We want a small camera drone for the toy and gift shelf: a quadcopter that sits in a palm, flies from the 2.4 GHz handset we already make, and shows a live 1280 x 720 picture on a phone. The buyers are older kids and the parents who end up repairing it. It's a cheap product, so cost matters more than polish. Plan on 50,000 a year. We have our own toolroom and assembly line and can pay for tooling, but there is no soldering on the final line and I don't want any.

Ready to fly, it has to drop into our standard box tray, which gives you 190 x 190 mm and 40 mm of height. Keep it under 70 g. I want seven minutes in the air on a charge, at an average draw of 16.4 W, and a pack of 3.7 V nominal because that's what our chargers are built for. It should lift at least one and a half times its own weight even late in the charge, or it feels dead. It'll be flown indoors and in gardens on calm days, up to 35 °C.

It will hit things. At 1 m/s into a wall, from any side, the blades mustn't touch the wall or whatever shields them. Kids must be able to change the battery without tools and without ever handling a bare cell or loose wires. Propellers and the parts around them get broken, so a parent should be able to swap those at home with one small screwdriver.

The designer's answer:

## What the weight and the energy leave

Seven minutes at 16.4 W and 3.7 V needs 16.4 x 0.117 / 3.7 = 0.52 Ah. That fixes the cell: one 520 mAh pouch, 8 x 18 x 44 mm, 12 g with its protection board. Four small motors take another 20 g. I aim for 60 g in all, because hover torque rises with weight.

The load cases are hover, full throttle late in the charge, a stalled rotor, and a wall at 1 m/s. The last carries 0.5 x 0.060 x 1² = 30 mJ, or 35 mJ at the 69 g that the pieces come to.

## Rotor size: motor torque decides

| Option | For | Against |
|---|---|---|
| 75 mm propellers, direct drive | one moving assembly per corner | motor works near its rating |
| 82 mm propellers, the most that 190 mm allows | about 9% less ideal hover power | same blade and lift need 1.2 x 82/75 = 1.31 mN m, or 1.36 at 62 g; the motor is rated 1.3 |
| Reduction gears | slower, larger propeller | gears and extra bearings at four corners, and they wear |

I take 75 mm and direct drive. The axes stand on a 78 mm square, so neighbouring discs clear each other by 3 mm. The motor is a coreless 8.5 x 20 mm type giving 0.86 mN m per ampere.

| Each rotor | Needs | Has |
|---|---|---|
| Hover | 1.4 A x 0.86 = 1.2 mN m | 1.3 mN m continuous |
| Full throttle, 3.7 V | 2.3 A x 0.86 = 2.0 mN m | 3.0 mN m at the 3.5 A limit, in bursts only |
| Motor lead connector | 2.6 A at full throttle on a full cell, 3.5 A for 0.3 s | 3 A continuous |

With an estimated thrust coefficient of 0.11, four rotors at 15,100 rpm give 4 x 0.11 x 1.2 x 252² x 0.075⁴ = 1.06 N, or 108 g. The arms in the wash cost about 8%, which leaves 99 g. Two propellers are mirrored so that the torques cancel. Pips under the clockwise blades and on their arms tell the hands apart.

## Guards on the outer quarters

Full hoops would fit the box if the rotors moved apart. But each needs about 190 mm more ring of 3.1 x 2.3 mm, so four add 5 g in PP. Hover torque then reaches the motor's rating.

I use a quarter ring on two spokes at each corner. It reaches 11 mm beyond the disc towards a wall met square on. In the middle of the ring, its inner edge is 6.4 mm from the blade tip in plan. With 4.2 mm there, a ring of 50.8 mm radius takes only an estimated 24 mJ before it meets a blade, or 0.8 m/s at 69 g. The energy grows with the square of the gap and falls with the cube of the radius, so at 53 mm it is 24 x (6.4/4.2)² x (50.8/53)³ = 49 mJ. The spokes are 4.4 mm deep at the collar and pass 9 mm under the tips.

Quarters alone would let a post or a finger reach a blade between two rotors. A bar of 2.4 x 2.6 mm closes each of these sides to a post and makes the four quarters one frame, for about 1.7 g in all. A finger can still pass over or under it. A 20 mm post met at 1 m/s bends the bar's middle by an estimated 13 mm, where the blades are 22 mm away. The bars rise in the middle, so the battery slides out 5 mm under the rear one. The price is that a hand reaches the battery's catch through the 49 mm between tail and bar, and that one break costs the whole frame.

## A drawer between two boards

A belly hatch with a cell on a flying lead is the usual cheap answer, but a child then handles bare pouch and wires. Instead the cell is sealed in a case that slides out at the tail, with a keyed plug in its front wall.

The stack, from the floor up:

- video board at 7.3 mm, over a vent grille;
- battery case from 10.2 to 21.0 mm, on two rails;
- a moulded bay over the case, which keeps the wiring off it;
- flight board at 22.3 mm, on the bay's roof;
- canopy crown at 29.3 mm, below the blades.

The case leaves the pouch 0.7 mm to swell. Its catch is a sprung arm under the tray, outside the sealed space. The barb hangs 0.85 mm below the edge of a sill in the lower shell's rear wall. A finger lifts it while the thumb bears in a dish on top.

## Holding and cooling the motors

Each can stands on steps inside a hollow leg. Four ribs grip its foot and four more grip its head in the upper shell, all set to 8.45 mm on short lands. Short lands keep the pressing force low and leave air around the rest of the can. The cap overlaps the can's face by 1 mm all round.

The wash enters through three windows in each cap and leaves by three slots down the leg. In hover a warm motor loses about 1.3 W, and I estimate a 40 K rise. Full throttle makes (2.3/1.4)² = 2.7 times the heat, so the program must limit its length; to how long has to be worked out.

## Current, switch and leads

Four motors at their limit draw 14.4 A with boards and lamps, and the battery plug carries 15 A. A small slide switch bears only 0.5 A, so it drives the gates of two transistors that cut every load. Its lever sits between two skids that reach 1 mm lower.

The current limits depend on the controller's program. Should it hang, a blocked motor could burn, in hover even below the 3.5 A limit. So the flight board carries a watchdog circuit, which turns off all motors when the program's pulses stop for 0.3 s. A motor blocked below 3.5 A while the program runs isn't caught yet: the program must also compare current with throttle.

Motor leads climb a channel in the leg, run through two slotted combs in the arm and rise outside the bay to plugs on the flight board. The combs also centre the upper shell as it closes. Five wires join the two boards, and a flat flex serves the camera. Each radio has its own wire aerial.

## Pieces and how they are made

At 50,000 a year, and 100,000 or 200,000 for the corner pieces, moulds pay. They also give bosses, ribs and motor seats without further work. The shells have 1 mm walls, and their long faces along the mould's opening are drafted; the short lands that grip the motors are straight.

| Piece | Material | Process | Why |
|---|---|---|---|
| Upper and lower shell, bay | ABS | injection moulding | stiff at 1 mm, takes tapping screws |
| Visor | black ABS | injection moulding | cements to the shell |
| Battery tray and lid | ABS | injection moulding | weld to each other; a slide forms the gap over the catch |
| Guard frame, propellers | PP | injection moulding | bend before they break |
| Lamp lenses | PC | injection moulding | clear and tough |
| Feet | silicone | pressed in a mould | bead snaps through the leg |
| Two boards | FR4 | etched, placed, reflowed | four layers |

Motors, cell, camera head, switch, lamps, connectors, foam tape and screws are bought.

## Closing it and opening it

The lower shell carries everything and the upper shell is a bare cover that also holds the motors down. Feet, lenses and lamps go in first, then the video board, camera with visor, motors, bay and flight board. Seven plugs press in from above, and the craft can be tried while still open. Then come the upper shell, four body screws, the guard frame with four longer screws that also hold the pods, and the propellers.

The guard frame comes off with four screws and a propeller pulls off. A motor needs propellers, guard frame and upper shell removed, but no soldering iron.

## Against the brief

| Target | Verdict |
|---|---|
| 190 x 190 x 40 mm | Met: 175 x 175 x 35 over guard frame, feet and hubs, which leaves 7 mm a side |
| Sits in a palm | Open: 87 mm over the feet is about an adult hand's breadth, but the frame overhangs it. You have to say if that will do |
| Under 70 g | To be tested: the design mass is 60 g, but my piece-by-piece estimate is nearer 69 g. Lift allows 93 / 1.5 = 62 g, so 7 g of ABS must go: about 4 g by 0.8 mm walls, the rest by slots in shells and bay, which costs stiffness. How much of it the arms and shells can spare has to be worked out |
| Seven minutes | Missed at 69 g: 0.52 x 3.7 / 16.4 W = 7.0 min, with no reserve, but 6.5 min at 17.8 W; 7.6 min at 62 g, to be timed |
| 16.4 W average | Missed at 69 g: hover takes 3.9 A x 3.7 V = 14.4 W at 60 g, but about 14.4 x (69/60)^1.5 = 17.8 W at 69 g, which misses this and the seven minutes; 15.1 W at 62 g |
| 1.5 times its weight | Missed at 69 g: about 93 g at 3.5 V is 1.55 at 60 g, but 1.35 at 69 g; 62 g gives just 1.5 on an estimated thrust, so lift must be measured |
| 35 °C day | To be tested: motor cans near 75 °C by estimate at 60 g, but 35 + 40 x (69/60)² = 88 °C at 69 g, and 78 °C at 62 g. ABS softens near 90 °C, so the ribs' grip after creep has to be worked out |
| Wall at 1 m/s | Met by estimate: 0.5 x 0.069 x 1² = 35 mJ. Corner first, the ring's middle takes 49 mJ, or 1.2 m/s. Square on, two corners of the frame take at least 75 mJ each. PP is softer at 35 °C, so the corner hit must be tried warm |
| Battery without tools or bare cell | Met: the case is sealed and a finger frees it. The catch's strain and life aren't worked out yet |
| Home repair, one screwdriver | Met: four screws free the frame, propellers pull off |
| No soldering on the final line | Met: boards and packs arrive finished |
| 3.7 V pack | Met: one cell. Whether your chargers take its plug is still to be asked |
| Handset link, live picture | To be tested |
| Cheap | Not costed |

Weak spots that must go:

- A finger can still pass over or under the guard frame and reach a blade. How to keep it out, or make the blades harmless to it, has to be worked out.

- At 69 g, hover torque is 1.2 x 69/60 = 1.38 mN m, 6% over the motor's rating; at 62 g it is 1.24 mN m.

Weak spots still open:

- The front bar crosses the upper part of the camera's picture as a blurred line. Unless you agree to that, the bar must leave the view.

- The lamp sockets bear 10 to 12 N by estimate, about what plugging in takes. They need a firmer seat or an easier plug.

The lighter mouldings are not yet in the model that follows, and are needed before its release. The craft must then be weighed, measured for lift at 3.5 V, flown for seven minutes at 35 °C, and tried with a test finger, a rotor blocked while the program runs and while it is halted, and a corner hit at 35 °C.

design.py (build123d, millimetres) builds the pieces and their assembly, and ends with product, the parts list, where each made piece names the folder of its shop programs. Its other words: bodies: what moves as one, the first standing still; joins: how the copies of a body hold; joints: a tree, each at 0 in the pose drawn; after: joints that move first; holds_by: the pair that keeps a setting, or hand, or load; stops: copies that meet at the end of a range; cables: drawn only; order: each copy with the way it comes from, and how far; show: about six seconds of the product at work; comes_out: pulls right out; limbs: a latch, tab or flap that bends as part of its piece; yearly: how many are made in a year; spec: the ratings, loads, sizes and flows of such a product; drives: what moves each axis; balances: it walks, flies, swims or balances. Part 1 of 2:

FILE: design.py
"""Palm-size camera quadcopter: two moulded shells, four direct-drive rotors with guards, a slide-in battery pack."""

import functools
import math
from bisect import bisect
from itertools import accumulate

from build123d import *


# The nose points to -y. Arm pieces are drawn with the rotor axis as z and +x pointing away from the body.
# The lower shell carries everything, stacked from the belly up: video board, battery in its bay, flight board. The upper shell is a bare cover.
ROTOR_BASE = 78
ARM_REACH = ROTOR_BASE / math.sqrt(2)
HEIGHT = 35
PARTING = 18  # seam between the upper and the lower mouldings
WALL = 1.0
RIB = 0.9
DRAFT = 1.0
RIB_DRAFT = 0.5
PLAY = 0.2  # between mouldings that slide or nest
LEAD_IN = 0.3
UP, DOWN = 1, -1
PAST_HULL = 17  # half width at which ribs and profiles have passed through the fuselage's wall

# Fuselage: y, half width, half width and height of the canopy's foot, crown, belly
HULL = [(-37.5, 8.1, 6.7, 22.0, 23.8, 11.4), (-35, 9.7, 8.1, 22.6, 25.2, 9.8), (-32, 11.4, 9.6, 23.0, 26.5, 8.0), (-27.5, 12.9, 10.8, 23.2, 27.7, 6.0),
        (-22, 13.4, 11.5, 23.1, 28.5, 4.7), (-14, 13.5, 12.0, 22.9, 29.1, 4.1), (0, 13.5, 12.4, 22.7, 29.3, 4.0), (14, 13.5, 11.7, 23.2, 28.9, 4.1),
        (22, 13.4, 10.9, 23.6, 28.3, 4.6), (28, 12.8, 10.0, 23.8, 27.3, 5.7), (31.5, 11.7, 9.0, 23.6, 26.9, 6.7), (33.7, 10.2, 7.7, 23.3, 26.5, 7.7),
        (35.2, 8.0, 5.9, 23.0, 26.0, 8.7), (36.2, 5.8, 4.2, 22.8, 25.5, 9.5)]
SHOULDER_ANGLE, FLANK_ANGLE = 30, 62  # below and above the crease at the canopy's foot
BELLY_FULLNESS, HULL_DRAFT = 4.0, 2.5
NOSE, SEAM, TAIL = -35, 28, 35.3
TAIL_DECK = 26.2  # flat top of the thumb scoop and of the battery's cap
SCOOP_Y, SCOOP_R, SCOOP_ANGLE = 25.5, 6, 33
DIMPLE, DIMPLE_Y, DIMPLE_Z = (13, 3.8), 26.3, 29.85  # oval thumb dish in the scoop: half axes and middle of the ellipsoid that hollows it
TAIL_BEVEL = [(34.9, 22.2, 2.5), (33.5, 25.0, 2), (32.2, TAIL_DECK, 1.6)]  # y, z, radius
SLIT_X, SLIT_PITCH, SLIT_W, SLIT_FLOOR = 13.3, 5.5, 1.0, 19.2  # two vents at each side of the waist

# Arms and the web between them
ARM_HALF, ARM_TAPER, ARM_END = 5.0, 0.024, 50  # half width, carried on to the middle of the craft
WAIST_R = 23.5
ARMPIT_S, ARMPIT_R, ARMPIT_END = 26, 2.8, (12.2, 26.7)
ARM_SHOULDER = {UP: (2.3, 4.0), DOWN: (2.0, 3.0)}  # rounding: across, high
COMBS_X, COMB_T, COMB_SLOT, COMB_FLOOR, COMB_TOP = (-14.8, -26.6), 1.2, 1.4, 17.0, 19.8  # two combs in each arm hold its leads and guide the upper shell
PIP_D, PIP_H, ARM_PIP_X, BLADE_PIP_X = 1.4, 0.3, -20, 16  # pips mark the clockwise propellers and their arms

# Pods and legs are drop shaped: z, radius, reach of the tail, radius of the tail
POD_TOP, POD_BOTTOM, FOOT_H = 27, 14.6, 2
POD = {UP: [(PARTING, 7.5, 14.0, 2.9), (20, 7.35, 13.0, 2.85), (22, 7.0, 11.1, 2.8), (24.5, 6.4, 8.6, 2.7), (POD_TOP, 5.5, 6.5, 2.6)],
       DOWN: [(PARTING, 7.5, 14.0, 2.9), (16.3, 7.4, 13.9, 2.8), (POD_BOTTOM, 7.0, 13.5, 2.6)]}
POD_EDGE_R, POD_EYE = 0.8, 6.4
POD_FLOOR = POD_BOTTOM + WALL
LEG = [(POD_BOTTOM + WALL / 2, 5.65, 7.5, 2.35), (FOOT_H, 5.45, 7.25, 2.1)]
LEDGE_D, CHANNEL_W, CHANNEL_END = 6.8, 2.0, 6.1  # stops under the motor, way for its leads
AIR_ANGLES, AIR_W = (-90, 0, 90), 3.8  # the rotor's wash enters by three windows in the cap, passes the can and leaves by three slots in the leg
WINDOW_TOP, SLOT_SPAN, SLOT_ANGLE = 21.5, (3.9, 5.75), 20  # the slots' sides are radial
FOOT_D, FOOT_STEM, FOOT_BEAD, BEAD_RIM, BEAD_H = 8.6, 3.2, 4.6, 0.7, 1.3

# Coreless motor 8520
MOTOR_D, MOTOR_L, MOTOR_NOSE, MOTOR_CAP = 8.5, 20, 3.0, 0.4
SHAFT_D, SHAFT_OUT = 1.0, 5
MOTOR_Z = POD_TOP - WALL  # front face of the can
LEG_BORE, BORE_DRAFT = 8.9, 0.6  # at the leg's floor: air all round the can
GRIP_D, GRIP_L, CAP_GRIP_Z = MOTOR_D - 0.05, 2.8, 22  # four ribs grip the can's foot in the leg on short straight lands, and four more its head in the cap

# Propeller: radius, leading edge, trailing edge, blade angle, thickness
BLADE = [(1.5, 1.8, -1.8, 16, 1.7), (4.3, 3.0, -1.3, 20, 1.5), (7, 3.8, -1.1, 22, 1.35), (11, 4.6, -1.7, 21, 1.2), (16, 5.2, -3.3, 18, 1.1),
         (21, 5.3, -4.3, 15, 1.0), (26, 5.0, -4.7, 12.5, 1.0), (31, 4.3, -4.8, 10.5, 0.95), (35, 3.4, -4.4, 9.5, 0.9), (38, 2.6, -4.0, 9, 0.9)]
BLADE_Z, BLADE_CAMBER = 31.2, 0.04
BLADE_LAND = 0.65  # edges thick enough for the melt to fill
BLADE_TIP = [(30, -9, 0), (37.6, -3.9, 1.6), (35.9, 3.1, 1.6), (30, 8, 0)]  # raked, with round corners
HUB_D, HUB_Z, HUB_H, STEM_D, STEM_Z = 5.6, 29.6, 3.6, 3.4, 26.8
HUB_BORE = SHAFT_D - 0.04

# Guard: at each corner a quarter ring on two spokes, cut from a dish. Dish: radius, top, depth. The spokes are deep and stay 9 under the
# blades' tips: a ring takes 49 mJ in its middle before it meets a blade, and at least 75 at a corner
GUARD_R, GUARD_BAND, GUARD_CORNERS = 53, 3.1, (4.2, 2.3)
GUARD_CENTRE = -6.0  # the quarter's corner lies inboard of the rotor axis
GUARD_EDGE_R, SPOKE_DEPTH = 0.5, 4.4
COLLAR = (7.2, 12.4, 5.8)  # radius, reach of the tail, radius of the tail
COLLAR_T, COLLAR_EDGE_R = 4.7, 0.3
COLLAR_SEAT, COLLAR_POCKET = 1.5, (-8.7, 2.4)  # under the screw's head; x and radius of its pocket
COLLAR_Z = POD_BOTTOM - COLLAR_T / 2
SPOKE_TOP = COLLAR_Z + SPOKE_DEPTH / 2
DISH = [(1, SPOKE_TOP, SPOKE_DEPTH), (7, SPOKE_TOP, SPOKE_DEPTH), (13, SPOKE_TOP + 0.1, SPOKE_DEPTH), (22, 15.4, 4.2), (31, 17.2, 3.9), (38, 19.4, 3.5),
        (43, 21.8, 3.1), (47.5, 24.5, 2.5), (52, 26.5, 2.3), (54.5, 27.4, 2.2)]
# Bars join the quarters and close the sides between two rotors to a post. They rise in the middle, clear of the battery's way out: x, underside, radius
BAR, BAR_W, BAR_H = [(39, 24.8, 0), (31.5, 24.8, 15), (15, 31.2, 15)], 2.4, 2.6

# Tapping screws 1.4 and their bosses
SCREW_D, SCREW_PITCH, BOARD_SCREW_L, BODY_SCREW_L, POD_SCREW_L = 1.4, 0.5, 4, 5, 8
PAN_HEAD, LOW_HEAD = (2.7, 1.15), (2.5, 0.5)  # the battery slides over the video board's low heads
PILOT_D, TIP_ROOM, CLEAR_D, BOSS_D = 1.1, 0.5, 1.6, 3.2
POD_SCREW_X, POD_SCREW_Z, POD_BOSS_D = -9.2, POD_BOTTOM - COLLAR_SEAT, CLEAR_D + 2 * RIB
BODY_SCREW_X, BODY_SCREW_Y, BODY_SCREW_Z, BODY_BOSS_D = 15.5, 17.8, 15.8, 5.6
BODY_SEAT = BODY_SCREW_Z + WALL

# Arm lamps
LAMP_X, LENS_L, LENS_W, LENS_PROUD = -21, 7.0, 2.4, 0.4
LENS_FLANGE = (9.4, 3.2, 1.0)
LED = (3.5, 2.8, 0.8)
ARM_FLOOR = PARTING - ARM_SHOULDER[DOWN][1] + WALL

# Visor and camera head
VISOR_FRONT, VISOR_BACK, VISOR_R = -36.5, -32.4, 42
VISOR_RIB_X, VISOR_RIB_Y = 8.0, VISOR_BACK + RIB / 2 + 0.05
CAMERA_Z, CAMERA_Y, CAMERA_BLOCK, CAMERA_DEPTH, BARREL_D, BARREL_L = 17.5, -32.9, 8.0, 3.6, 6.0, 3.0

# Battery pack
CELL = (18, 44, 8)
CELL_FRONT, CELL_BOARD, CELL_SWELL = -14, 3, 0.7  # the case leaves the pouch room to swell by 9 %
TAPE = (12, 30, 0.2)
CASE_HALF, CASE_FRONT, CASE_BOTTOM, CASE_WALL = 10.2, -19, 10.2, 0.95
CELL_Z = CASE_BOTTOM + CASE_WALL + TAPE[2]
CASE_TOP = CELL_Z + CELL[2] + CELL_SWELL + CASE_WALL
CASE_EDGE_R, CASE_NOSE_R = {UP: 2.0, DOWN: 0.8}, 2.5
END_WALL = 1.3  # the walls that carry plug and socket, and the one that joins cap and case, are thicker
TONGUE_W, TONGUE_H = 0.4, 0.4  # step that locates the lid on the tray for welding
# The catch is an arm under the closed tray. Its square barb stands behind the lower shell's sill, its pad in a recess under the cap
CATCH_W, CATCH_T, CATCH_SLOT, CATCH_ROOT, CATCH_TIP = 10, 1.2, 1.0, 15, 32.5
CATCH_GAP = (1.0, 1.45, 2.6)  # under the tray's floor: at the root, at the barb and at the tip
BARB_Y, BARB_H, BARB_LAND, BARB_RAMP = 26.4, 0.95, 0.7, 35  # the barb swings rearward as it lifts, and has room for that at the sill
SILL = CASE_BOTTOM - CATCH_GAP[1] - CATCH_T - 0.1
CATCH_ANGLE, CATCH_RANGE = 5.5, 6.1  # the barb is 0.25 clear at the first; the tray's floor stops the arm just past the second
PLUG = (6.4, 4.0, 3.0)  # two poles at 3.0 pitch, with one chamfered corner as its key
POLE_PITCH, POLE_D, PLUG_COLLAR = 3.0, 1.5, 0.75
PLUG_Z, PLUG_GROOVE = PARTING - PLUG[2] / 2, END_WALL + PLAY
SOCKET = (8.4, 5.4, 4.8)
SOCKET_Y = CASE_FRONT - PLUG_COLLAR  # its mouth
SOCKET_LEG_D, SOCKET_LEG_Y, SOCKET_HOLE = 1.2, -22.3, 1.5  # two legs rise from it into the flight board

# Battery bay: roof and side walls between the pack and all wiring, over two rails in the belly
BAY_HALF, BAY_BOTTOM, BAY_REAR = CASE_HALF + PLAY + RIB, 13.5, SEAM - WALL - 0.3
BAY_TOP = CASE_TOP + PLAY + RIB
BAY_FRONT = SOCKET_Y - SOCKET[1] - END_WALL - PLAY / 2  # its front wall takes the plug's push
EAR_W, EAR_TOP, GUSSET_T, GUSSET_H = 3.4, BODY_SEAT + RIB, 1.2, 2.0
RAIL_X = 9.0

# Boards and switch
BOARD_T, BOARD_R = 0.8, 1.5
FLIGHT_HALF, FLIGHT_FRONT, FLIGHT_REAR, FLIGHT_Z = 9.2, -25.3, 25, BAY_TOP + TAPE[2]
FLIGHT_HOLES = [(side * 6.8, SOCKET_LEG_Y) for side in (1, -1)]
PEG, PEG_D, BOARD_TAPE_Y = (-7.2, 23), 1.2, 6
VIDEO_HALF, VIDEO_FRONT, VIDEO_REAR, VIDEO_Z = 8.2, -23.5, 9.6, 7.3
FLIGHT_TOP, VIDEO_TOP = FLIGHT_Z + BOARD_T, VIDEO_Z + BOARD_T
SWITCH = (8.5, 3.0, 2.0)  # slide switch SPDT, pins at 2.5 pitch
SWITCH_Y, SWITCH_PITCH, SWITCH_TRAVEL, SWITCH_HOLE = 1.2, 2.5, 2, 0.9
LEVER = (2, 1.5, 1.5)
VIDEO_HOLES = [(side * 6.1, SWITCH_Y) for side in (1, -1)]
SKID_Z = 2.8  # their bosses come through the belly as two skids, 1 lower than the lever between them
VIDEO_POSTS = [(side * 2.5, -21) for side in (1, -1)]  # inboard of the lead's solder joints
VENT_W, VENT_L, VENT_PITCH, VENT_ROWS = 1.5, 7, 2.8, (-26, -16, -7, 8.5)  # grille under the video board, and inlets in the chin
# Lead plugs, Molex Pico-EZmate: pressed into their sockets from above, with the wires leaving level
LEAD_PITCH, LEAD_Z, LEAD_SOCKET, LEAD_WALL = 1.2, 0.9, (-2.0, 2.5, 1.4), 0.5  # the socket's back, front and height
LEAD_GRIP = 0.03
MOTOR_POLES, LAMP_POLES, VIDEO_POLES = 2, 4, 5
SIDE_SOCKET_X, MOTOR_SOCKET_Y, VIDEO_SOCKET = 5.6, 10.7, (4.3, -16.3)
FLEX_MOUTH = -19.5
VIDEO_PADS = [(4.4 + 0.65 * k, -22.2 + 1.3 * (k % 2)) for k in range(VIDEO_POLES)]
RADIO_PAD, WIFI_PAD = (7.4, 23.2), (-7.0, -3.6)
RELIEF_D = 2.0  # hole in the bay's roof for the aerial's solder joint

ON_FLOOR = (Align.CENTER, Align.CENTER, Align.MIN)
HANGING = (Align.CENTER, Align.CENTER, Align.MAX)
ARM_ANGLES = (45, 135, 225, 315)  # rear left, rear right, front right, front left
ARMS = [Rot(0, 0, angle) * Pos(ARM_REACH, 0) for angle in ARM_ANGLES]
CORNERS = ((1, 1), (-1, 1), (-1, -1), (1, -1))  # in the order of ARMS
BODY_SCREWS = [(sx * BODY_SCREW_X, sy * BODY_SCREW_Y) for sx, sy in CORNERS]
EAR_PLACES = [Pos(0, sy * BODY_SCREW_Y) * Rot(0, 0, 90 - 90 * sx) for sx, sy in CORNERS]


def slope(degrees):
    return math.tan(math.radians(degrees))


# ---------------------------------------------------------------- outlines and lofts

def outline(corners, inset=0.0):
    """A face through anticlockwise corners (x, y, radius), with all its edges moved in by inset."""
    points, bends = [Vector(x, y) for x, y, _ in corners], []
    for k, (here, (_, _, radius)) in enumerate(zip(points, corners)):
        a, b = (here - points[k - 1]).normalized(), (points[(k + 1) % len(points)] - here).normalized()
        turn = math.atan2(a.cross(b).Z, a.dot(b))
        corner = here + Vector(-a.Y - b.Y, a.X + b.X) * (inset / (1 + a.dot(b)))
        run = (radius - inset * math.copysign(1, turn)) * abs(math.tan(turn / 2)) if radius else 0
        bends.append((corner - a * run, a, corner + b * run, run))
    edges = []
    for (start, way, end, run), following in zip(bends, bends[1:] + bends[:1]):
        edges += [Edge.make_tangent_arc(start, way, end)] if run else []
        edges.append(Edge.make_line(end, following[0]))
    return Face(Wire(edges))


def drop(z, radius, reach, tail):
    """A drop-shaped face at height z: round about the z axis, drawn out to a rounded tail at x = -reach."""
    centre = tail - reach
    sine = (radius - tail) / -centre
    cosine = math.sqrt(1 - sine * sine)
    head = [(-radius * sine, side * radius * cosine, z) for side in (-1, 1)]
    tip = [(centre - tail * sine, side * tail * cosine, z) for side in (1, -1)]
    return Face(Wire([Edge.make_three_point_arc(head[0], (radius, 0, z), head[1]), Edge.make_line(head[1], tip[0]),
                      Edge.make_three_point_arc(tip[0], (-reach, 0, z), tip[1]), Edge.make_line(tip[1], head[0])]))


def faired(rows, count, sizes=3):
    """count rows at even steps, on curves that pass through the given rows and never overshoot them."""
    steps = [math.hypot(b[0] - a[0], max(abs(v - u) for u, v in zip(a[1:sizes + 1], b[1:sizes + 1]))) for a, b in zip(rows, rows[1:])]
    rates = [[(v - u) / step for u, v in zip(a, b)] for a, b, step in zip(rows, rows[1:], steps)]
    slopes = [rates[0], *([2 * p * q / (p + q) if p * q > 0 else 0 for p, q in zip(a, b)] for a, b in zip(rates, rates[1:])), rates[-1]]
    run, out = [0, *accumulate(steps)], []
    for i in range(count):
        s = run[-1] * i / (count - 1)
        k = min(bisect(run, s), len(steps)) - 1
        t, h = (s - run[k]) / steps[k], steps[k]
        out.append([(1 + 2 * t) * (1 - t) ** 2 * a + t * (1 - t) ** 2 * h * p + t * t * (3 - 2 * t) * b + t * t * (t - 1) * h * q
                    for a, b, p, q in zip(rows[k], rows[k + 1], slopes[k], slopes[k + 1])])
    return out


def thinned(rows, wall, ways):
    """Rows of the surface that lies a wall further in; ways tells for each size whether it then shrinks or grows."""
    out = []
    for k, row in enumerate(rows):
        a, b = rows[max(k - 1, 0)], rows[min(k + 1, len(rows) - 1)]
        out.append([row[0], *(row[i] + way * wall * math.hypot(1, (b[i] - a[i]) / (b[0] - a[0])) for i, way in enumerate(ways, 1))])
    return out


def canopy_section(y, half, foot, foot_z, crown, _):
    """The fuselage above the seam: two shoulders, and the canopy's arch between them."""
    edge, rise = half - (foot_z - PARTING) * slope(HULL_DRAFT), crown - foot_z
    shoulder = [(half, PARTING), (edge, foot_z - (edge - foot) * slope(SHOULDER_ANGLE)), (foot, foot_z)]
    flank = foot - rise / slope(FLANK_ANGLE)
    arch = [(foot, foot_z), (flank, crown), (0.6 * flank, crown + 0.1 * rise)]
    other_side = lambda points: [(-x, z) for x, z in points[::-1]]
    return [Edge.make_bezier(*((x, y, z) for x, z in points)) for points in (shoulder, arch + other_side(arch), other_side(shoulder))]


def belly_section(y, half, *heights):
    """The fuselage below the seam: a full superellipse that leans in by the draft."""
    power, depth = 2 / BELLY_FULLNESS, PARTING - heights[-1]
    lean, fine = slope(HULL_DRAFT) * depth, []
    for k in range(401):
        down, out = math.sin(k * math.pi / 400) ** power if 0 < k < 400 else 0, math.cos(k * math.pi / 400)
        fine.append(Vector((half - lean * down) * math.copysign(abs(out) ** power, out), y, PARTING - depth * down))
    run = [0, *accumulate((b - a).length for a, b in zip(fine, fine[1:]))]
    spots = [(bisect(run, s := run[-1] * k / 12) - 1, s) for k in range(1, 12)]
    points = [fine[0], *(fine[i] + (fine[i + 1] - fine[i]) * ((s - run[i]) / (run[i + 1] - run[i])) for i, s in spots), fine[-1]]
    ways = [Vector(-lean, 0, way * depth).normalized() * (run[-1] / 12) for way in (-1, 1)]
    return [Edge.make_spline(points, ways, parameters=list(range(13)), scale=False)]


def hull_rows(wall):
    return faired(thinned(HULL, wall, (-1, -0.8, -0.7, -1, 1)), 30, sizes=5)


@functools.cache
def hull(side, wall=0.0):
    """The upper or lower half of the fuselage from visor to battery cap, or the room a wall further in."""
    section = canopy_section if side == UP else belly_section
    return Solid.make_loft([Wire([*section(y, half, *rest), Edge.make_line((-half, y, PARTING), (half, y, PARTING))]) for y, half, *rest in hull_rows(wall)])


def across(corners, inset=0.0):
    """A side profile (y, z, radius), drawn through the whole width of the fuselage."""
    return Solid.extrude(Plane.YZ.offset(-PAST_HULL) * outline(corners, inset), (2 * PAST_HULL, 0, 0))


def shell_profile(wall):
    """The shells from the side: open at the nose, with the thumb scoop and the drafted rear wall."""
    nose, above = NOSE - 2.5 * wall, HEIGHT - 3
    return across([(nose, 0, 0), (SEAM - PARTING * slope(DRAFT), 0, 0), (SEAM, PARTING, 0), (SEAM - (TAIL_DECK - PARTING) * slope(DRAFT), TAIL_DECK, 0),
                   (SCOOP_Y, TAIL_DECK, SCOOP_R - 2 * wall), (SCOOP_Y - (above - TAIL_DECK) / slope(SCOOP_ANGLE), above, 0), (nose, above, 0)], wall)


def cap_profile(wall):
    """The battery's cap from the side."""
    front = SEAM + PLAY + wall * (END_WALL / WALL - 1)
    return across([(front + PARTING * slope(DRAFT), 0, 0), (TAIL - PARTING * slope(4), 0, 0), (TAIL, PARTING, 0), *TAIL_BEVEL,
                   (front + (TAIL_DECK - PARTING) * slope(DRAFT), TAIL_DECK, 0), (front, PARTING, 0)], wall)


def web_corners():
    """The X of the four arms in plan, with the waist between them; its ends lie inside the fuselage and the pods."""
    def on_edge(s, side):
        return tuple(Vector(s, side * (ARM_HALF - ARM_TAPER * s)).rotate(Axis.Z, 45))[:2]
    quarter = [(*on_edge(ARM_END, -1), 0), (*on_edge(ARM_END, 1), 0), (*on_edge(ARMPIT_S, 1), ARMPIT_R), (*ARMPIT_END, 0)]
    half = [(*on_edge(ARM_HALF / (1 + ARM_TAPER), -1), WAIST_R), *quarter, *((-x, y, r) for x, y, r in quarter[::-1])]
    return half + [(-x, -y, r) for x, y, r in half]


@functools.cache
def web(side, wall=0.0):
    """The arms and the waist above or below the seam, with round shoulders."""
    wide, high = (size - wall for size in ARM_SHOULDER[side])
    last, sections = math.radians(80), []
    for k in range(6):
        rise = high * math.sin(last * k / 5) / math.sin(last)
        inset = wall + wide * (1 - math.cos(last * k / 5)) + rise * slope(3)
        sections.append((Pos(0, 0, PARTING + side * rise) * outline(web_corners(), inset)).outer_wire())
    return Solid.make_loft(sections)


@functools.cache
def pod(side, wall=0.0):
    """The motor pod's cap or its bowl, or the room a wall further in."""
    end = POD[side][-1][0] - side * wall
    with BuildPart() as body:
        loft([drop(*row) for row in faired(thinned(POD[side], wall, (-1, -1, -1)), 6)])
        if wall:
            split(bisect_by=Plane.XY.offset(end), keep=Keep.BOTTOM if side == UP else Keep.TOP)
        else:
            fillet(body.edges().group_by(Axis.Z)[-1 if side == UP else 0], POD_EDGE_R)
    return body.part


@functools.cache
def leg(wall=0.0):
    with BuildPart() as body:
        loft([drop(z + wall, *(size - wall for size in sizes)) for z, *sizes in LEG])
        if not wall:
            fillet(body.edges().group_by(Axis.Z)[0], POD_EDGE_R)
    return body.part


@functools.cache
def airframe(side, wall=0.0):
    """One half of fuselage, arms and pods as a solid, or the room a wall further in."""
    with BuildPart() as body:
        add(hull(side, wall))
        add(shell_profile(wall), mode=Mode.INTERSECT)
        add(web(side, wall))
        with Locations(*ARMS):
            add(pod(side, wall))
    return body.part


def rectangle(x0, x1, y0, y1, radius=0.0):
    return [(x0, y0, radius), (x1, y0, radius), (x1, y1, radius), (x0, y1, radius)]


def block(corners, z_from, z_to, degrees, inset=0.0):
    """A drafted block on an outline: it grows by the angle on its way from the first height to the second."""
    grown = abs(z_to - z_from) * slope(degrees)
    return Solid.make_loft([(Pos(0, 0, z) * outline(corners, d)).outer_wire() for z, d in ((z_from, inset), (z_to, inset - grown))], ruled=True)


def stepped(*levels):
    """A solid through outlines at several heights, as (z, corners), with flat faces between them."""
    return Solid.make_loft([(Pos(0, 0, z) * outline(corners)).outer_wire() for z, corners in levels], ruled=True)


def can_rib(*edge):
    """A radial rib whose inner edge passes through (radius, z), from its free end to its root."""
    half = lambda z: RIB / 2 + abs(z - edge[0][1]) * slope(RIB_DRAFT)
    return stepped(*((z, rectangle(radius, MOTOR_D, -half(z), half(z))) for radius, z in edge))


def visor_ribs(side):
    """Two cross ribs that bear on the visor's back, with a lead-in at the seam."""
    front, rear, deep = VISOR_RIB_Y - RIB / 2, VISOR_RIB_Y + RIB / 2, 11
    grown = deep * slope(RIB_DRAFT)
    return [stepped((PARTING, rectangle(x0, x1, front + LEAD_IN, rear)), (PARTING + side, rectangle(x0, x1, front, rear + grown / deep)),
                    (PARTING + side * deep, rectangle(x0 - grown, x1 + grown, front - grown, rear + grown)))
            for x0, x1 in ((VISOR_RIB_X, PAST_HULL), (-PAST_HULL, -VISOR_RIB_X))]


def boss(x, y, z_from, z_to, diameter=BOSS_D):
    """A boss from its free end to its root."""
    length = abs(z_to - z_from)
    return Solid.make_cone(diameter / 2, diameter / 2 + length * slope(DRAFT), length, Plane((x, y, z_from), z_dir=(0, 0, z_to - z_from)))


def pin(x, y, z_from, z_to, diameter):
    return Solid.make_cylinder(diameter / 2, abs(z_to - z_from), Plane((x, y, z_from), z_dir=(0, 0, z_to - z_from)))


def pilot(x, y, z_from, z_to):
    """The cored hole for a tapping screw, from its mouth to its floor."""
    length = abs(z_to - z_from)
    return Solid.make_cone(PILOT_D / 2, PILOT_D / 2 - length * slope(DRAFT), length, Plane((x, y, z_from), z_dir=(0, 0, z_to - z_from)))


def bay_mouth(side):
    """The battery's way through the rear wall."""
    half, end = CASE_HALF + PLAY, CASE_TOP + PLAY if side == UP else CASE_BOTTOM
    far = half - abs(end - PARTING) * slope(RIB_DRAFT)
    corners = [(half, PARTING - side, 0), (far, end, CASE_EDGE_R[side]), (-far, end, CASE_EDGE_R[side]), (-half, PARTING - side, 0)]
    return Solid.extrude(Plane.XZ.offset(WALL - BAY_REAR) * outline(corners), (0, 4 * WALL, 0))


def catch_notch():
    """The catch's way through the rear wall, down to the sill."""
    half = CATCH_W / 2 + 2 * PLAY
    return block(rectangle(-half, half, BAY_REAR - WALL, SEAM + 2 * WALL), SILL, CASE_BOTTOM + 1, DRAFT)


def plug_notch(y, top):
    """The notch in a cross wall that takes the neck of the battery's plug or socket."""
    half = (PLUG[0] + PLAY) / 2
    return block(rectangle(-half, half, y - 2, y + 2), PLUG_Z - PLUG[2] / 2, top, DRAFT)


def ears(z_to, degrees, play=0.0):
    """The bay's four ears round the body screws, or the pockets that they lie in."""
    root, end, radius = BAY_HALF - RIB / 2, BODY_SCREW_X + EAR_W / 2, 0.45 * EAR_W
    ear = [(root, -EAR_W / 2, 0), (end, -EAR_W / 2, radius), (end, EAR_W / 2, radius), (root, EAR_W / 2, 0)]
    return [place * block(ear, BODY_SEAT, z_to, degrees, -play) for place in EAR_PLACES]


def cap_windows():
    window = block(rectangle(MOTOR_D / 2 + 1, MOTOR_D, -AIR_W / 2, AIR_W / 2), WINDOW_TOP, PARTING - 1, 3)
    return [arm * Rot(0, 0, angle) * window for arm in ARMS for angle in AIR_ANGLES]


def leg_slots():
    corners = [(x, side * x * slope(SLOT_ANGLE), 0) for side in (-1, 1) for x in SLOT_SPAN[::-side]]
    slot = block(corners, POD_FLOOR + 0.5, 0, RIB_DRAFT)
    return [arm * Rot(0, 0, angle) * slot for arm in ARMS for angle in AIR_ANGLES]


def thumb_dish(wall=0.0):
    with BuildPart() as dish:
        with BuildSketch(Plane.XZ):
            Ellipse(*(size + wall for size in DIMPLE))
            split(bisect_by=Plane.XZ, keep=Keep.BOTTOM)
        revolve(axis=Axis.X)
    return Pos(0, DIMPLE_Y, DIMPLE_Z) * dish.part


def waist_slits():
    return [block(rectangle(x0, x1, y - SLIT_W / 2, y + SLIT_W / 2), SLIT_FLOOR, TAIL_DECK, DRAFT)
            for x0, x1 in ((SLIT_X, PAST_HULL), (-PAST_HULL, -SLIT_X)) for y in (-SLIT_PITCH / 2, SLIT_PITCH / 2)]


def head_pockets():
    return [boss(x, y, BODY_SCREW_Z, POD_BOTTOM, BOSS_D) for x, y in BODY_SCREWS]


POD_SCREWS = [tuple((arm * Pos(POD_SCREW_X, 0)).position)[:2] for arm in ARMS]


# ---------------------------------------------------------------- shells

@functools.cache
def make_upper_shell():
    bosses = [boss(x, y, EAR_TOP, HEIGHT) for x, y in BODY_SCREWS]
    grip = can_rib((MOTOR_D / 2 + 2 * LEAD_IN, CAP_GRIP_Z - 1.5), (GRIP_D / 2, CAP_GRIP_Z), (GRIP_D / 2, POD_TOP))
    with BuildPart() as room:
        add(airframe(UP, WALL))
        add(thumb_dish(WALL), mode=Mode.SUBTRACT)
        add(visor_ribs(UP), mode=Mode.SUBTRACT)
        with Locations(*ARMS), PolarLocations(0, 4, 45):
            add(grip, mode=Mode.SUBTRACT)
        add(bosses + [boss(x, y, PARTING, HEIGHT) for x, y in POD_SCREWS], mode=Mode.SUBTRACT)
    with BuildPart() as shell:
        add(airframe(UP))
        add(thumb_dish(), mode=Mode.SUBTRACT)
        add(room.part, mode=Mode.SUBTRACT)
        add(bay_mouth(UP), mode=Mode.SUBTRACT)
        add(waist_slits(), mode=Mode.SUBTRACT)
        add(cap_windows(), mode=Mode.SUBTRACT)
        with Locations(*[arm * Pos(0, 0, POD_TOP) for arm in ARMS]):
            Cylinder(POD_EYE / 2, 3 * WALL, mode=Mode.SUBTRACT)
        with Locations(*[arm * Pos(ARM_PIP_X, 0, PARTING + ARM_SHOULDER[UP][1]) for arm in ARMS[1::2]]):
            Cylinder(PIP_D / 2, 2 * PIP_H)
        add([one.split(Plane.XY.offset(PARTING), Keep.BOTTOM) for one in bosses])  # the body bosses reach down onto the bay's ears
        add([pilot(x, y, EAR_TOP, BODY_SCREW_Z + BODY_SCREW_L + TIP_ROOM) for x, y in BODY_SCREWS], mode=Mode.SUBTRACT)
        add([pilot(x, y, PARTING, POD_SCREW_Z + POD_SCREW_L + TIP_ROOM) for x, y in POD_SCREWS], mode=Mode.SUBTRACT)
    return shell.part


@functools.cache
def motor_seat():
    """The room in a leg: a wide bore, four ribs that grip the can and stop it on their steps, and the channel for the leads."""
    ledge, floor, top = MOTOR_Z - MOTOR_L, FOOT_H + WALL, POD_FLOOR + LEAD_IN
    bore = lambda z: (LEG_BORE / 2 + (z - floor) * slope(BORE_DRAFT), z)
    land, mouth = ledge + GRIP_L, POD_BOTTOM
    grip = can_rib((bore(top)[0] + 0.1, POD_FLOOR), (GRIP_D / 2 + (mouth - land) * slope(BORE_DRAFT), mouth), (GRIP_D / 2, land), (GRIP_D / 2, ledge - 0.5))
    stop = block(rectangle(LEDGE_D / 2, MOTOR_D, -0.7 * RIB, 0.7 * RIB), ledge, floor - 0.5, DRAFT)
    with BuildPart() as seat:
        with BuildSketch(Plane.XZ):
            add(outline([(0, 0, 0), (FOOT_STEM / 2, 0, 0), (FOOT_STEM / 2, floor, 0), (*bore(floor), 0.4), (*bore(top), 0), (0, top, 0)]))
        revolve(axis=Axis.Z)
        with PolarLocations(0, 4, 45):
            add([grip, stop], mode=Mode.SUBTRACT)
        add(block(rectangle(-CHANNEL_END, -3, -CHANNEL_W / 2, CHANNEL_W / 2, 0.6), floor, POD_FLOOR + 0.2, DRAFT))
    return seat.part


def comb_tab(x):
    """The part of a comb above the seam: it tapers, and centres the upper arm with 0.1 of play."""
    half = ARM_HALF - ARM_TAPER * (ARM_REACH + x) - WALL - PLAY / 2
    front, rear, taper = x - COMB_T / 2, x + COMB_T / 2, (COMB_TOP - PARTING) * slope(DRAFT)
    return stepped((PARTING, rectangle(front, rear, -half, half)), (COMB_TOP, rectangle(front + taper, rear - taper, 1 - half, half - 1)))


def video_pilots():
    return [pilot(x, y, VIDEO_Z, VIDEO_TOP - BOARD_SCREW_L - TIP_ROOM) for x, y in VIDEO_HOLES]


@functools.cache
def make_lower_shell():
    with BuildPart() as room:
        add(airframe(DOWN, WALL))
        with GridLocations(2 * RAIL_X, 1, 2, 1):  # the battery slides on these rails all the way; the video board lies between them
            add(block(rectangle(-RIB / 2, RIB / 2, CASE_FRONT, SEAM), CASE_BOTTOM, 0, RIB_DRAFT), mode=Mode.SUBTRACT)
        add(visor_ribs(DOWN), mode=Mode.SUBTRACT)
        add([boss(x, y, VIDEO_Z, 0) for x, y in VIDEO_HOLES] + [boss(x, y, VIDEO_Z, 0, 1.5 * RIB) for x, y in VIDEO_POSTS], mode=Mode.SUBTRACT)
        add([boss(x, y, PARTING, POD_BOTTOM, BODY_BOSS_D) for x, y in BODY_SCREWS], mode=Mode.SUBTRACT)
        add([boss(x, y, PARTING, POD_BOTTOM, POD_BOSS_D) for x, y in POD_SCREWS], mode=Mode.SUBTRACT)  # the leads lie under the rim on both sides of these
        with Locations(*ARMS):
            add([block(rectangle(x - COMB_T / 2, x + COMB_T / 2, -ARM_HALF, ARM_HALF), PARTING, POD_BOTTOM, RIB_DRAFT) for x in COMBS_X], mode=Mode.SUBTRACT)
    with BuildPart() as skid:
        add(boss(0, 0, SKID_Z, SKID_Z + 2 * WALL))
        fillet(skid.edges().group_by(Axis.Z)[0], POD_EDGE_R)
    with BuildPart() as shell:
        add(airframe(DOWN))
        with Locations(*ARMS):
            add(leg())
        with Locations(*VIDEO_HOLES):
            add(skid.part)
        add(room.part, mode=Mode.SUBTRACT)
        add([bay_mouth(DOWN), catch_notch()], mode=Mode.SUBTRACT)
        with Locations(*ARMS):
            add(motor_seat(), mode=Mode.SUBTRACT)
            add([comb_tab(x) for x in COMBS_X])
            add([block(rectangle(x - RIB, x + RIB, -COMB_SLOT / 2, COMB_SLOT / 2), COMB_FLOOR, COMB_TOP + 1, DRAFT) for x in COMBS_X], mode=Mode.SUBTRACT)
        add(leg_slots(), mode=Mode.SUBTRACT)
        # screw holes; the bay's ears drop into flared pockets, whose rims keep the leads from under the upper bosses
        add(head_pockets(), mode=Mode.SUBTRACT)
        add(ears(PARTING + 0.5, 4, PLAY / 2), mode=Mode.SUBTRACT)
        add([pin(x, y, POD_BOTTOM - 1, PARTING + 1, CLEAR_D) for x, y in BODY_SCREWS + POD_SCREWS], mode=Mode.SUBTRACT)
        add(video_pilots(), mode=Mode.SUBTRACT)
        with BuildSketch(Plane.XY.offset(ARM_FLOOR + 0.5)):  # lamp windows
            with Locations(*[arm * Pos(LAMP_X, 0) for arm in ARMS]):
                SlotOverall(LENS_L + PLAY, LENS_W + PLAY)
        extrude(amount=-3 * WALL, mode=Mode.SUBTRACT)
        with BuildSketch(Plane.XY.offset(FOOT_H)):  # vents and the switch's slot in the belly
            with Locations(*[(0, y) for y in VENT_ROWS]), GridLocations(VENT_PITCH, 1, 5, 1):
                SlotOverall(VENT_L, VENT_W, rotation=90)
            with Locations((0, SWITCH_Y)):
                RectangleRounded(LEVER[0] + SWITCH_TRAVEL + 3, LEVER[1] + 1, 0.5)
        extrude(amount=CASE_BOTTOM - FOOT_H, mode=Mode.SUBTRACT)
    return shell.part


@functools.cache
def bay_body(wall=0.0):
    """The battery bay as a solid, or the room a wall further in, which is open below and behind."""
    corners = rectangle(wall - BAY_HALF, BAY_HALF - wall, BAY_FRONT + wall * END_WALL / RIB, BAY_REAR + 2 * wall)
    with BuildPart() as body:
        add(block(corners, BODY_SEAT, BAY_TOP - wall, -RIB_DRAFT))
        fillet(body.edges().group_by(Axis.Z)[-1].group_by(Axis.Y)[1], CASE_EDGE_R[UP] + PLAY + RIB - wall)
        add(block(corners, BODY_SEAT, BAY_BOTTOM - wall, RIB_DRAFT if wall else -RIB_DRAFT))
    return body.part


def socket_way():
    """The battery's socket comes down through the bay's roof, and its neck into the front wall."""
    half = SOCKET[0] / 2 + LEAD_IN
    return [plug_notch(BAY_FRONT, BAY_TOP), block(rectangle(-half, half, BAY_FRONT - 2, CASE_FRONT - LEAD_IN), CASE_TOP - 0.5, BAY_TOP + 1, DRAFT)]


def aerial_relief():
    """Room in the bay's roof for the solder joint under the flight board."""
    return boss(*RADIO_PAD, CASE_TOP, FLIGHT_Z, RELIEF_D)


def flight_pilots():
    return [pilot(x, y, FLIGHT_Z, FLIGHT_TOP - BOARD_SCREW_L - TIP_ROOM) for x, y in FLIGHT_HOLES]


@functools.cache
def make_battery_bay():
    """Clamped between the shells by the body screws. It guides the pack, keeps the wiring off it and carries the flight board."""
    root, toe = BAY_HALF - RIB / 2, BODY_SCREW_X - BOSS_D / 2 - PLAY
    with BuildPart() as gusset:  # takes the push on the plugs past the edge of the ear's seat
        with BuildSketch(Plane.XZ):
            Polygon((root, EAR_TOP), (toe, EAR_TOP), (toe, EAR_TOP + GUSSET_H / 3), (root, EAR_TOP + GUSSET_H), align=None)
        extrude(amount=GUSSET_T / 2, both=True)
    with BuildPart() as bay:
        add(bay_body())
        add(bay_body(RIB), mode=Mode.SUBTRACT)
        chamfer([edge for edge in bay.edges() if edge.center().Y > BAY_REAR - LEAD_IN and edge.distance_to(bay_body(RIB)) < 0.01], LEAD_IN)
        add(ears(EAR_TOP, -DRAFT))
        with Locations(*EAR_PLACES):
            add(gusset.part)
        add([boss(x, y, FLIGHT_TOP - BOARD_SCREW_L - TIP_ROOM - RIB, FLIGHT_Z) for x, y in FLIGHT_HOLES])
        add(boss(*PEG, FLIGHT_TOP + LEAD_IN, BAY_TOP - RIB / 2, PEG_D))
        chamfer(bay.edges().group_by(Axis.Z)[-1], LEAD_IN)
        add(socket_way() + flight_pilots(), mode=Mode.SUBTRACT)
        add(aerial_relief(), mode=Mode.SUBTRACT)
        add([pin(x, y, BAY_BOTTOM, PARTING, CLEAR_D) for x, y in BODY_SCREWS], mode=Mode.SUBTRACT)
    return bay.part


def nose_cone(wall, front):
    """The fuselage's nose, a wall further in, from the visor's back to a curved front."""
    with BuildPart() as cone:
        add(Solid.make_loft([Wire(canopy_section(*row) + belly_section(*row)) for row in hull_rows(wall)[:8]]))
        with BuildSketch():
            with Locations((0, VISOR_FRONT + VISOR_R)):
                Circle(VISOR_R - front)
            with Locations((0, VISOR_BACK)):
                Rectangle(3 * VISOR_R, 3 * VISOR_R, align=(Align.CENTER, Align.MIN), mode=Mode.SUBTRACT)
        extrude(amount=HEIGHT, mode=Mode.INTERSECT)
    return cone.part


@functools.cache
def make_visor():
    """Cemented into the lower shell's taper, with 0.1 for the bond line and its back against the ribs; it carries the camera head."""
    outside, inside = nose_cone(WALL + 0.1, 0), nose_cone(2 * WALL + 0.1, WALL)
    seat = Plane((0, CAMERA_Y, CAMERA_Z), x_dir=(1, 0, 0), z_dir=(0, -1, 0))
    depth = CAMERA_Y - VISOR_FRONT
    with BuildPart() as visor:
        add(outside)
        add(inside, mode=Mode.SUBTRACT)
        # sleeve for the lens, and two lugs that keep the camera level
        with Locations(seat):
            Cone(BARREL_D / 2 + WALL + 0.1, BARREL_D / 2 + WALL + 0.15, depth - 0.7, align=ON_FLOOR)
            with Locations((0, 0, VISOR_BACK - CAMERA_Y - 1)), GridLocations(CAMERA_BLOCK + RIB + PLAY, 1, 2, 1):
                Box(RIB, 3, depth - 0.4, align=ON_FLOOR)
            with Locations((0, 0, depth)):
                CounterSinkHole(BARREL_D / 2 + 0.1, BARREL_D / 2 + 0.7, depth + 1, counter_sink_angle=90)
    return visor.part


# ---------------------------------------------------------------- rotors and guards

def blade_line(row, share):
    """y and z on a blade section's camber line, from the trailing edge (0) to the leading edge (1)."""
    _, lead, trail, angle, _ = row
    y = trail + (lead - trail) * share
    return y, BLADE_Z + y * slope(angle) + 4 * BLADE_CAMBER * (lead - trail) * share * (1 - share)


def blade_section(row):
    skins = []
    for side in (1, -1):
        points = []
        for k in range(7):
            y, z = blade_line(row, k / 6)
            swell = math.sin(math.pi * (k / 6) ** 1.3)  # thickest nearer the leading edge
            points.append(Vector(row[0], y, z + side * (BLADE_LAND + (row[4] - BLADE_LAND) * swell) / 2))
        skins.append(points[::side])
    top, bottom = skins
    return Wire([Edge.make_spline(top, parameters=list(range(7))), Edge.make_line(top[-1], bottom[0]),
                 Edge.make_spline(bottom, parameters=list(range(7))), Edge.make_line(bottom[-1], top[0])])


BLADE_ROWS = faired(BLADE, 16, sizes=2)


@functools.cache
def make_propeller_ccw():
    with BuildPart() as blade:
        add(Solid.make_loft([blade_section(row) for row in BLADE_ROWS]))
        extrude(outline([(0, -9, 0), *BLADE_TIP, (0, 8, 0)]), amount=HEIGHT, dir=(0, 0, 1), mode=Mode.INTERSECT)
    with BuildPart() as propeller:
        with BuildSketch(Plane.XZ):
            low, high = HUB_Z, HUB_Z + HUB_H
            add(outline([(0, STEM_Z, 0), (STEM_D / 2 - 0.1, STEM_Z, 0), (STEM_D / 2, low, 0), (HUB_D / 2, low, 0.4), (HUB_D / 2, high, 0.7),
                         (STEM_D / 2, high, 0), (STEM_D / 2 - 0.05, HEIGHT, 1.1), (0, HEIGHT, 0)]))
        revolve(axis=Axis.Z)
        with PolarLocations(0, 2):
            add(blade.part)
        with Locations(Plane((0, 0, STEM_Z), z_dir=(0, 0, -1))):  # press seat on the motor's shaft, with a lead-in
            CounterSinkHole(HUB_BORE / 2, HUB_BORE / 2 + 0.3, MOTOR_Z + SHAFT_OUT - STEM_Z, counter_sink_angle=90)
    return propeller.part


@functools.cache
def make_propeller_cw():  # the other hand, so that the rotors' torques cancel
    right_hand = make_propeller_ccw()
    with BuildPart() as propeller:
        add(right_hand)
        mirror(about=Plane.XZ, mode=Mode.REPLACE)
        with Locations((0, 0, BLADE_Z)), PolarLocations(BLADE_PIP_X, 2):  # a pip under each blade
            Cylinder(PIP_D / 2, 2 * PIP_H, align=HANGING)
    return propeller.part


def dish_section(share):
    """The guard's dish in a radial plane, from its top (0) to its underside (1)."""
    return Edge.make_spline([(GUARD_CENTRE + r, 0, top - share * depth) for r, top, depth in DISH], [(1, 0, 0), (1, 0, 0.35)])


def collar_bore():
    """The leg's taper with play, through the guard's collar."""
    (high, *wide), (low, *narrow) = LEG
    section = lambda z: drop(z, *(b + (a - b) * (z - low) / (high - low) + PLAY / 2 for a, b in zip(wide, narrow)))
    return Solid.make_loft([section(z).outer_wire() for z in (POD_BOTTOM - COLLAR_T - 1, POD_BOTTOM + 1)], ruled=True)


def collar_pocket():
    """The pocket for the pod screw's head."""
    return boss(COLLAR_POCKET[0], 0, POD_BOTTOM - COLLAR_SEAT, POD_BOTTOM - COLLAR_T, 2 * COLLAR_POCKET[1])


def quarter_circle(inset, corner):
    with BuildSketch() as quarter:
        with Locations((GUARD_CENTRE, 0)):
            Circle(GUARD_R - inset)
        with Locations((GUARD_CENTRE + (inset + GUARD_R) * math.sqrt(2), 0)):
            Rectangle(2 * GUARD_R, 2 * GUARD_R, rotation=45, mode=Mode.INTERSECT)
        fillet(quarter.vertices().sort_by(Axis.X)[:3], corner)
    return quarter.sketch


@functools.cache
def guard_quarter():
    top, under = dish_section(0), dish_section(1)
    dish = Face(Wire([top, under, Edge.make_line(top @ 0, under @ 0), Edge.make_line(top @ 1, under @ 1)]))
    axis = Axis((GUARD_CENTRE, 0, 0), (0, 0, 1))
    plan = quarter_circle(0, GUARD_CORNERS[0]) - quarter_circle(GUARD_BAND, GUARD_CORNERS[1])
    with BuildPart() as collar:
        extrude(drop(POD_BOTTOM, *COLLAR), amount=COLLAR_T, dir=(0, 0, -1))
        fillet(collar.edges().filter_by(Plane.XY), COLLAR_EDGE_R)
    with BuildPart() as guard:
        revolve(dish.rotate(axis, -60), axis, 120)
        extrude(plan, amount=HEIGHT, dir=(0, 0, 1), mode=Mode.INTERSECT)
        fillet([edge for face in guard.faces().filter_by(GeomType.REVOLUTION) for edge in face.edges()], GUARD_EDGE_R)
        add(collar.part)
        # the collar is keyed on the leg's drop shape, and held by the pod's screw
        add(collar_bore(), mode=Mode.SUBTRACT)
        add(collar_pocket(), mode=Mode.SUBTRACT)
        with Locations((POD_SCREW_X, 0, POD_BOTTOM)):
            Hole(CLEAR_D / 2)
    return guard.part


def guard_bar():
    """The bar behind the tail, from one quarter's corner to the next."""
    under = [(-x, z, radius) for x, z, radius in BAR] + BAR[::-1]
    inner = ROTOR_BASE / 2 + GUARD_CENTRE / math.sqrt(2) + GUARD_R - GUARD_BAND + 0.25
    corners = under + [(x, z + BAR_H, radius) for x, z, radius in under[::-1]]
    with BuildPart() as bar:
        add(Solid.extrude(Plane.XZ.offset(-inner) * outline(corners), (0, BAR_W, 0)))
        fillet(bar.edges().filter_by(Plane.XZ), COLLAR_EDGE_R)
    return bar.part


@functools.cache
def make_guard():
    """One frame of four quarters and four bars."""
    quarter, bar = guard_quarter(), guard_bar()
    with BuildPart() as frame:
        with Locations(*ARMS):
            add(quarter)
        with PolarLocations(0, 4):
            add(bar)
    return frame.part


def make_foot():
    neck = FOOT_H + WALL
    with BuildPart() as foot:
        with BuildSketch(Plane.XZ):
            add(outline([(0, 0, 0), (FOOT_D / 2 - 0.4, 0, 1.0), (FOOT_D / 2, FOOT_H, 0), (FOOT_STEM / 2, FOOT_H, 0), (FOOT_STEM / 2, neck, 0),
                         (FOOT_BEAD / 2, neck, 0), (FOOT_BEAD / 2, neck + BEAD_RIM, 0), (FOOT_STEM / 2 - 0.2, neck + BEAD_H, 0), (0, neck + BEAD_H, 0)]))
        revolve(axis=Axis.Z)
    return foot.part


def make_lamp_lens():
    with BuildPart() as lens:
        with BuildSketch():
            SlotOverall(LENS_L, LENS_W)
        extrude(amount=-WALL - LENS_PROUD)
        fillet(lens.edges().group_by(Axis.Z)[0], LENS_PROUD)
        with BuildSketch():
            RectangleRounded(*LENS_FLANGE[:2], 1)
        extrude(amount=LENS_FLANGE[2])
    return lens.part


# ---------------------------------------------------------------- battery pack

def catch_recess(wall=0.0):
    """The room for the catch's pad under the cap, or that room with its walls."""
    half = CATCH_W / 2 + CATCH_SLOT + wall
    return block(rectangle(-half, half, SEAM - 1, TAIL + 1), CASE_BOTTOM + wall, 0, DRAFT)


@functools.cache
def battery_half(side, wall=0.0):
    """Case and cap above or below the seam as a solid, or the room a wall further in."""
    thin = wall * CASE_WALL / WALL
    corners = rectangle(-CASE_HALF, CASE_HALF, CASE_FRONT + wall * END_WALL / WALL - thin, SEAM + 2 * END_WALL + wall)
    corners[:2] = [(x, y, CASE_NOSE_R) for x, y, _ in corners[:2]]
    with BuildPart() as case:
        add(block(corners, PARTING, (CASE_TOP if side == UP else CASE_BOTTOM) - side * thin, -DRAFT, thin))
        if CASE_EDGE_R[side] > thin:
            fillet(case.edges().group_by(Axis.Z)[-1 if side == UP else 0].sort_by(Axis.Y)[:-1], CASE_EDGE_R[side] - thin)
    with BuildPart() as half:
        add(hull(side, wall))
        add(cap_profile(wall), mode=Mode.INTERSECT)
        if side == DOWN:
            add(catch_recess(thin), mode=Mode.SUBTRACT)
        add(case.part)
    return half.part


def tongues(play=0.0):
    """The steps along the inside of the case's two long rims."""
    inner, front, rear = CASE_HALF - CASE_WALL - 4 * play, CELL_FRONT - play, SEAM - WALL + play
    outer = CASE_HALF - CASE_WALL + TONGUE_W + play
    return [block(rectangle(x0, x1, front, rear), PARTING, PARTING + TONGUE_H + play / 2, -DRAFT) for x0, x1 in ((inner, outer), (-outer, -inner))]


def catch_back():
    """y and z along the catch's upper face, from its root to its tip."""
    return [(y, CASE_BOTTOM - gap) for y, gap in zip((CATCH_ROOT, SEAM + PLAY, CATCH_TIP), CATCH_GAP)]


@functools.cache
def make_battery_tray():
    root, knee, tip = catch_back()
    heel, under, barb = CATCH_ROOT - 1.2 * CATCH_T, knee[1] - CATCH_T, knee[1] - CATCH_T - BARB_H
    ramp = BARB_Y - BARB_LAND - (BARB_H + 0.1) / slope(BARB_RAMP)
    with BuildPart() as tray:
        add(battery_half(DOWN))
        add(battery_half(DOWN, WALL), mode=Mode.SUBTRACT)
        add(plug_notch(CASE_FRONT, PARTING + 1), mode=Mode.SUBTRACT)
        add(tongues())
        with BuildSketch(Plane.YZ):  # the catch: a finger on its pad and the thumb in the dish draw the pack
            add(outline([(heel - 0.1, CASE_BOTTOM, 0), (heel, root[1] - CATCH_T, 1), (ramp, under + 0.1, 0), (BARB_Y - BARB_LAND, barb, 0), (BARB_Y, barb, 0),
                         (BARB_Y, under, 0), (knee[0] + PLAY, under, 0), (knee[0] + 1.6, tip[1] - CATCH_T, 0.8), (tip[0], tip[1] - CATCH_T, 0.5), (*tip, 0),
                         (*knee, 0), (*root, 0.4), (CATCH_ROOT, CASE_BOTTOM, 0)]))
        extrude(amount=CATCH_W / 2, both=True)
    return tray.part


@functools.cache
def make_battery_lid():
    with BuildPart() as lid:
        add(battery_half(UP))
        add(battery_half(UP, WALL), mode=Mode.SUBTRACT)
        add(tongues(0.05), mode=Mode.SUBTRACT)
    return lid.part

# ---------------------------------------------------------------- boards

def make_flight_board():
    with BuildPart() as board:
        with BuildSketch():
            add(outline(rectangle(-FLIGHT_HALF, FLIGHT_HALF, FLIGHT_FRONT, FLIGHT_REAR, BOARD_R)))
            with Locations(*FLIGHT_HOLES):
                Circle(CLEAR_D / 2, mode=Mode.SUBTRACT)
            with Locations(PEG):
                Circle((PEG_D + PLAY) / 2, mode=Mode.SUBTRACT)
            with Locations((0, SOCKET_LEG_Y)), GridLocations(POLE_PITCH, 1, 2, 1):
                Circle(SOCKET_HOLE / 2, mode=Mode.SUBTRACT)
        extrude(amount=BOARD_T)
    return board.part


def make_video_board():
    with BuildPart() as board:
        with BuildSketch():
            add(outline(rectangle(-VIDEO_HALF, VIDEO_HALF, VIDEO_FRONT, VIDEO_REAR, BOARD_R)))
            with Locations(*VIDEO_HOLES):
                Circle(CLEAR_D / 2, mode=Mode.SUBTRACT)
            with Locations((0, SWITCH_Y)), GridLocations(SWITCH_PITCH, 1, 3, 1):
                Circle(SWITCH_HOLE / 2, mode=Mode.SUBTRACT)
        extrude(amount=BOARD_T)
    return board.part


# ---------------------------------------------------------------- bought parts, all

def make_motor_can():
    with BuildPart() as can:
        Cylinder(MOTOR_D / 2, MOTOR_L, align=HANGING)
        fillet(can.edges().group_by(Axis.Z)[-1], 0.4)
        Cylinder(MOTOR_NOSE / 2, 0.5, align=ON_FLOOR)  # nose of the front sleeve bearing
        with Locations((0, 0, -MOTOR_L)):
            Cylinder(MOTOR_D / 2 - 0.5, 2 * MOTOR_CAP, mode=Mode.SUBTRACT)  # the brush cap lies inside the rim
        with PolarLocations(MOTOR_D * 0.3, 3, 90):
            Hole(0.35, 0.6)
        with Locations((0, 0, 0.5)):
            Hole(SHAFT_D / 2 + 0.03, MOTOR_L - 1.5)
    return can.part


def make_motor_shaft():
    with BuildPart() as shaft:
        with Locations((0, 0, SHAFT_OUT)):
            Cylinder(SHAFT_D / 2, SHAFT_OUT + MOTOR_L - 3, align=HANGING)
        chamfer(shaft.edges().group_by(Axis.Z)[-1], 0.1)
    return shaft.part


def make_screw(length, head):
    radius, high = head[0] / 2, head[1]
    with BuildPart() as screw:
        with BuildSketch(Plane.XZ):
            add(outline([(0, -length, 0), (0.15, -length, 0), (SCREW_D / 2, 0.8 * SCREW_D - length, 0), (SCREW_D / 2, 0, 0), (radius, 0, 0),
                         (radius, high, high / 2), (0, high, 0)]))
        revolve(axis=Axis.Z)
        with Locations((0, 0, high)), PolarLocations(0, 2, angular_range=180):
            Box(1.5, 0.35, 0.6 * high, align=HANGING, mode=Mode.SUBTRACT)
    return screw.part


def make_lamp():
    with BuildPart() as lamp:
        Box(*LED, align=ON_FLOOR)
    return lamp.part


def make_camera_head():  # looks along +z
    with BuildPart() as head:
        Box(CAMERA_BLOCK, CAMERA_BLOCK, CAMERA_DEPTH, align=HANGING)
        Cylinder(BARREL_D / 2, BARREL_L, align=ON_FLOOR)
        chamfer(head.edges().group_by(Axis.Z)[-1], 0.3)
        with Locations((0, 0, BARREL_L)):
            Cone(1.2, 2.1, 0.6, align=HANGING, mode=Mode.SUBTRACT)
            with Locations((0, 0, -2)):
                Sphere(1.8)
    return head.part


def make_switch_body():
    with BuildPart() as body:
        Box(SWITCH[0] - 0.4, SWITCH[1] - 0.4, SWITCH[2], align=ON_FLOOR)
        with Locations((0, 0, SWITCH[2])):
            Box(*SWITCH[:2], SWITCH[2] - 0.8, align=HANGING)  # steel frame
            Box(LEVER[0] + SWITCH_TRAVEL + 0.2, LEVER[1] + 0.2, 2, mode=Mode.SUBTRACT)
        with GridLocations(SWITCH_PITCH, 1, 3, 1):
            Box(0.6, 0.4, BOARD_T + 0.5, align=HANGING)  # pins, clipped
    return body.part


def make_switch_lever():
    with BuildPart() as lever:
        with Locations((-SWITCH_TRAVEL / 2, 0, SWITCH[2] + LEVER[2])):
            Box(*LEVER[:2], LEVER[2] + 0.95, align=HANGING)
    return lever.part


def make_cell():  # its front end lies at y = CELL_BOARD, behind the protection board
    wide, long, thick = CELL
    with BuildPart() as cell:
        with Locations((0, (long + CELL_BOARD) / 2)):
            Box(wide, long - CELL_BOARD, thick, align=ON_FLOOR)
        fillet(cell.edges().filter_by(Axis.Y), 0.3 * thick)
        fillet(cell.faces().sort_by(Axis.Y)[-1].edges(), 0.12 * thick)
    return cell.part


def make_cell_board():
    with BuildPart() as board:
        with Locations((0, CELL_BOARD / 2, CELL[2] / 2)):
            Box(CELL[0] - 1.5, CELL_BOARD, 5)
        fillet(board.faces().sort_by(Axis.Y)[0].edges(), 0.5)
    return board.part


def make_tape():
    with BuildPart() as tape:
        Box(*TAPE, align=ON_FLOOR)
    return tape.part


def keyed(play):
    """The battery plug's section."""
    w, h = PLUG[0] / 2, PLUG[2] / 2
    return outline([(-w, -h, 0), (w, -h, 0), (w, h - 0.8, 0), (w - 0.8, h, 0), (-w, h, 0)], -play)


def make_battery_plug():  # points along +z from its collar
    with BuildPart() as plug:
        extrude(keyed(0), amount=PLUG[1], dir=(0, 0, 1))
        chamfer(plug.edges().group_by(Axis.Z)[-1], 0.3)
        Box(PLUG[0], PLUG[2], 2 * PLUG_COLLAR + PLUG_GROOVE, align=HANGING)
        with Locations((0, 0, 0), (0, 0, -PLUG_COLLAR - PLUG_GROOVE)):  # the case's wall lies between two collars
            Box(SOCKET[0], SOCKET[2], PLUG_COLLAR, align=HANGING)
        with Locations((0, 0, PLUG[1])), GridLocations(POLE_PITCH, 1, 2, 1):
            Hole(POLE_D / 2, PLUG[1])
    return plug.part
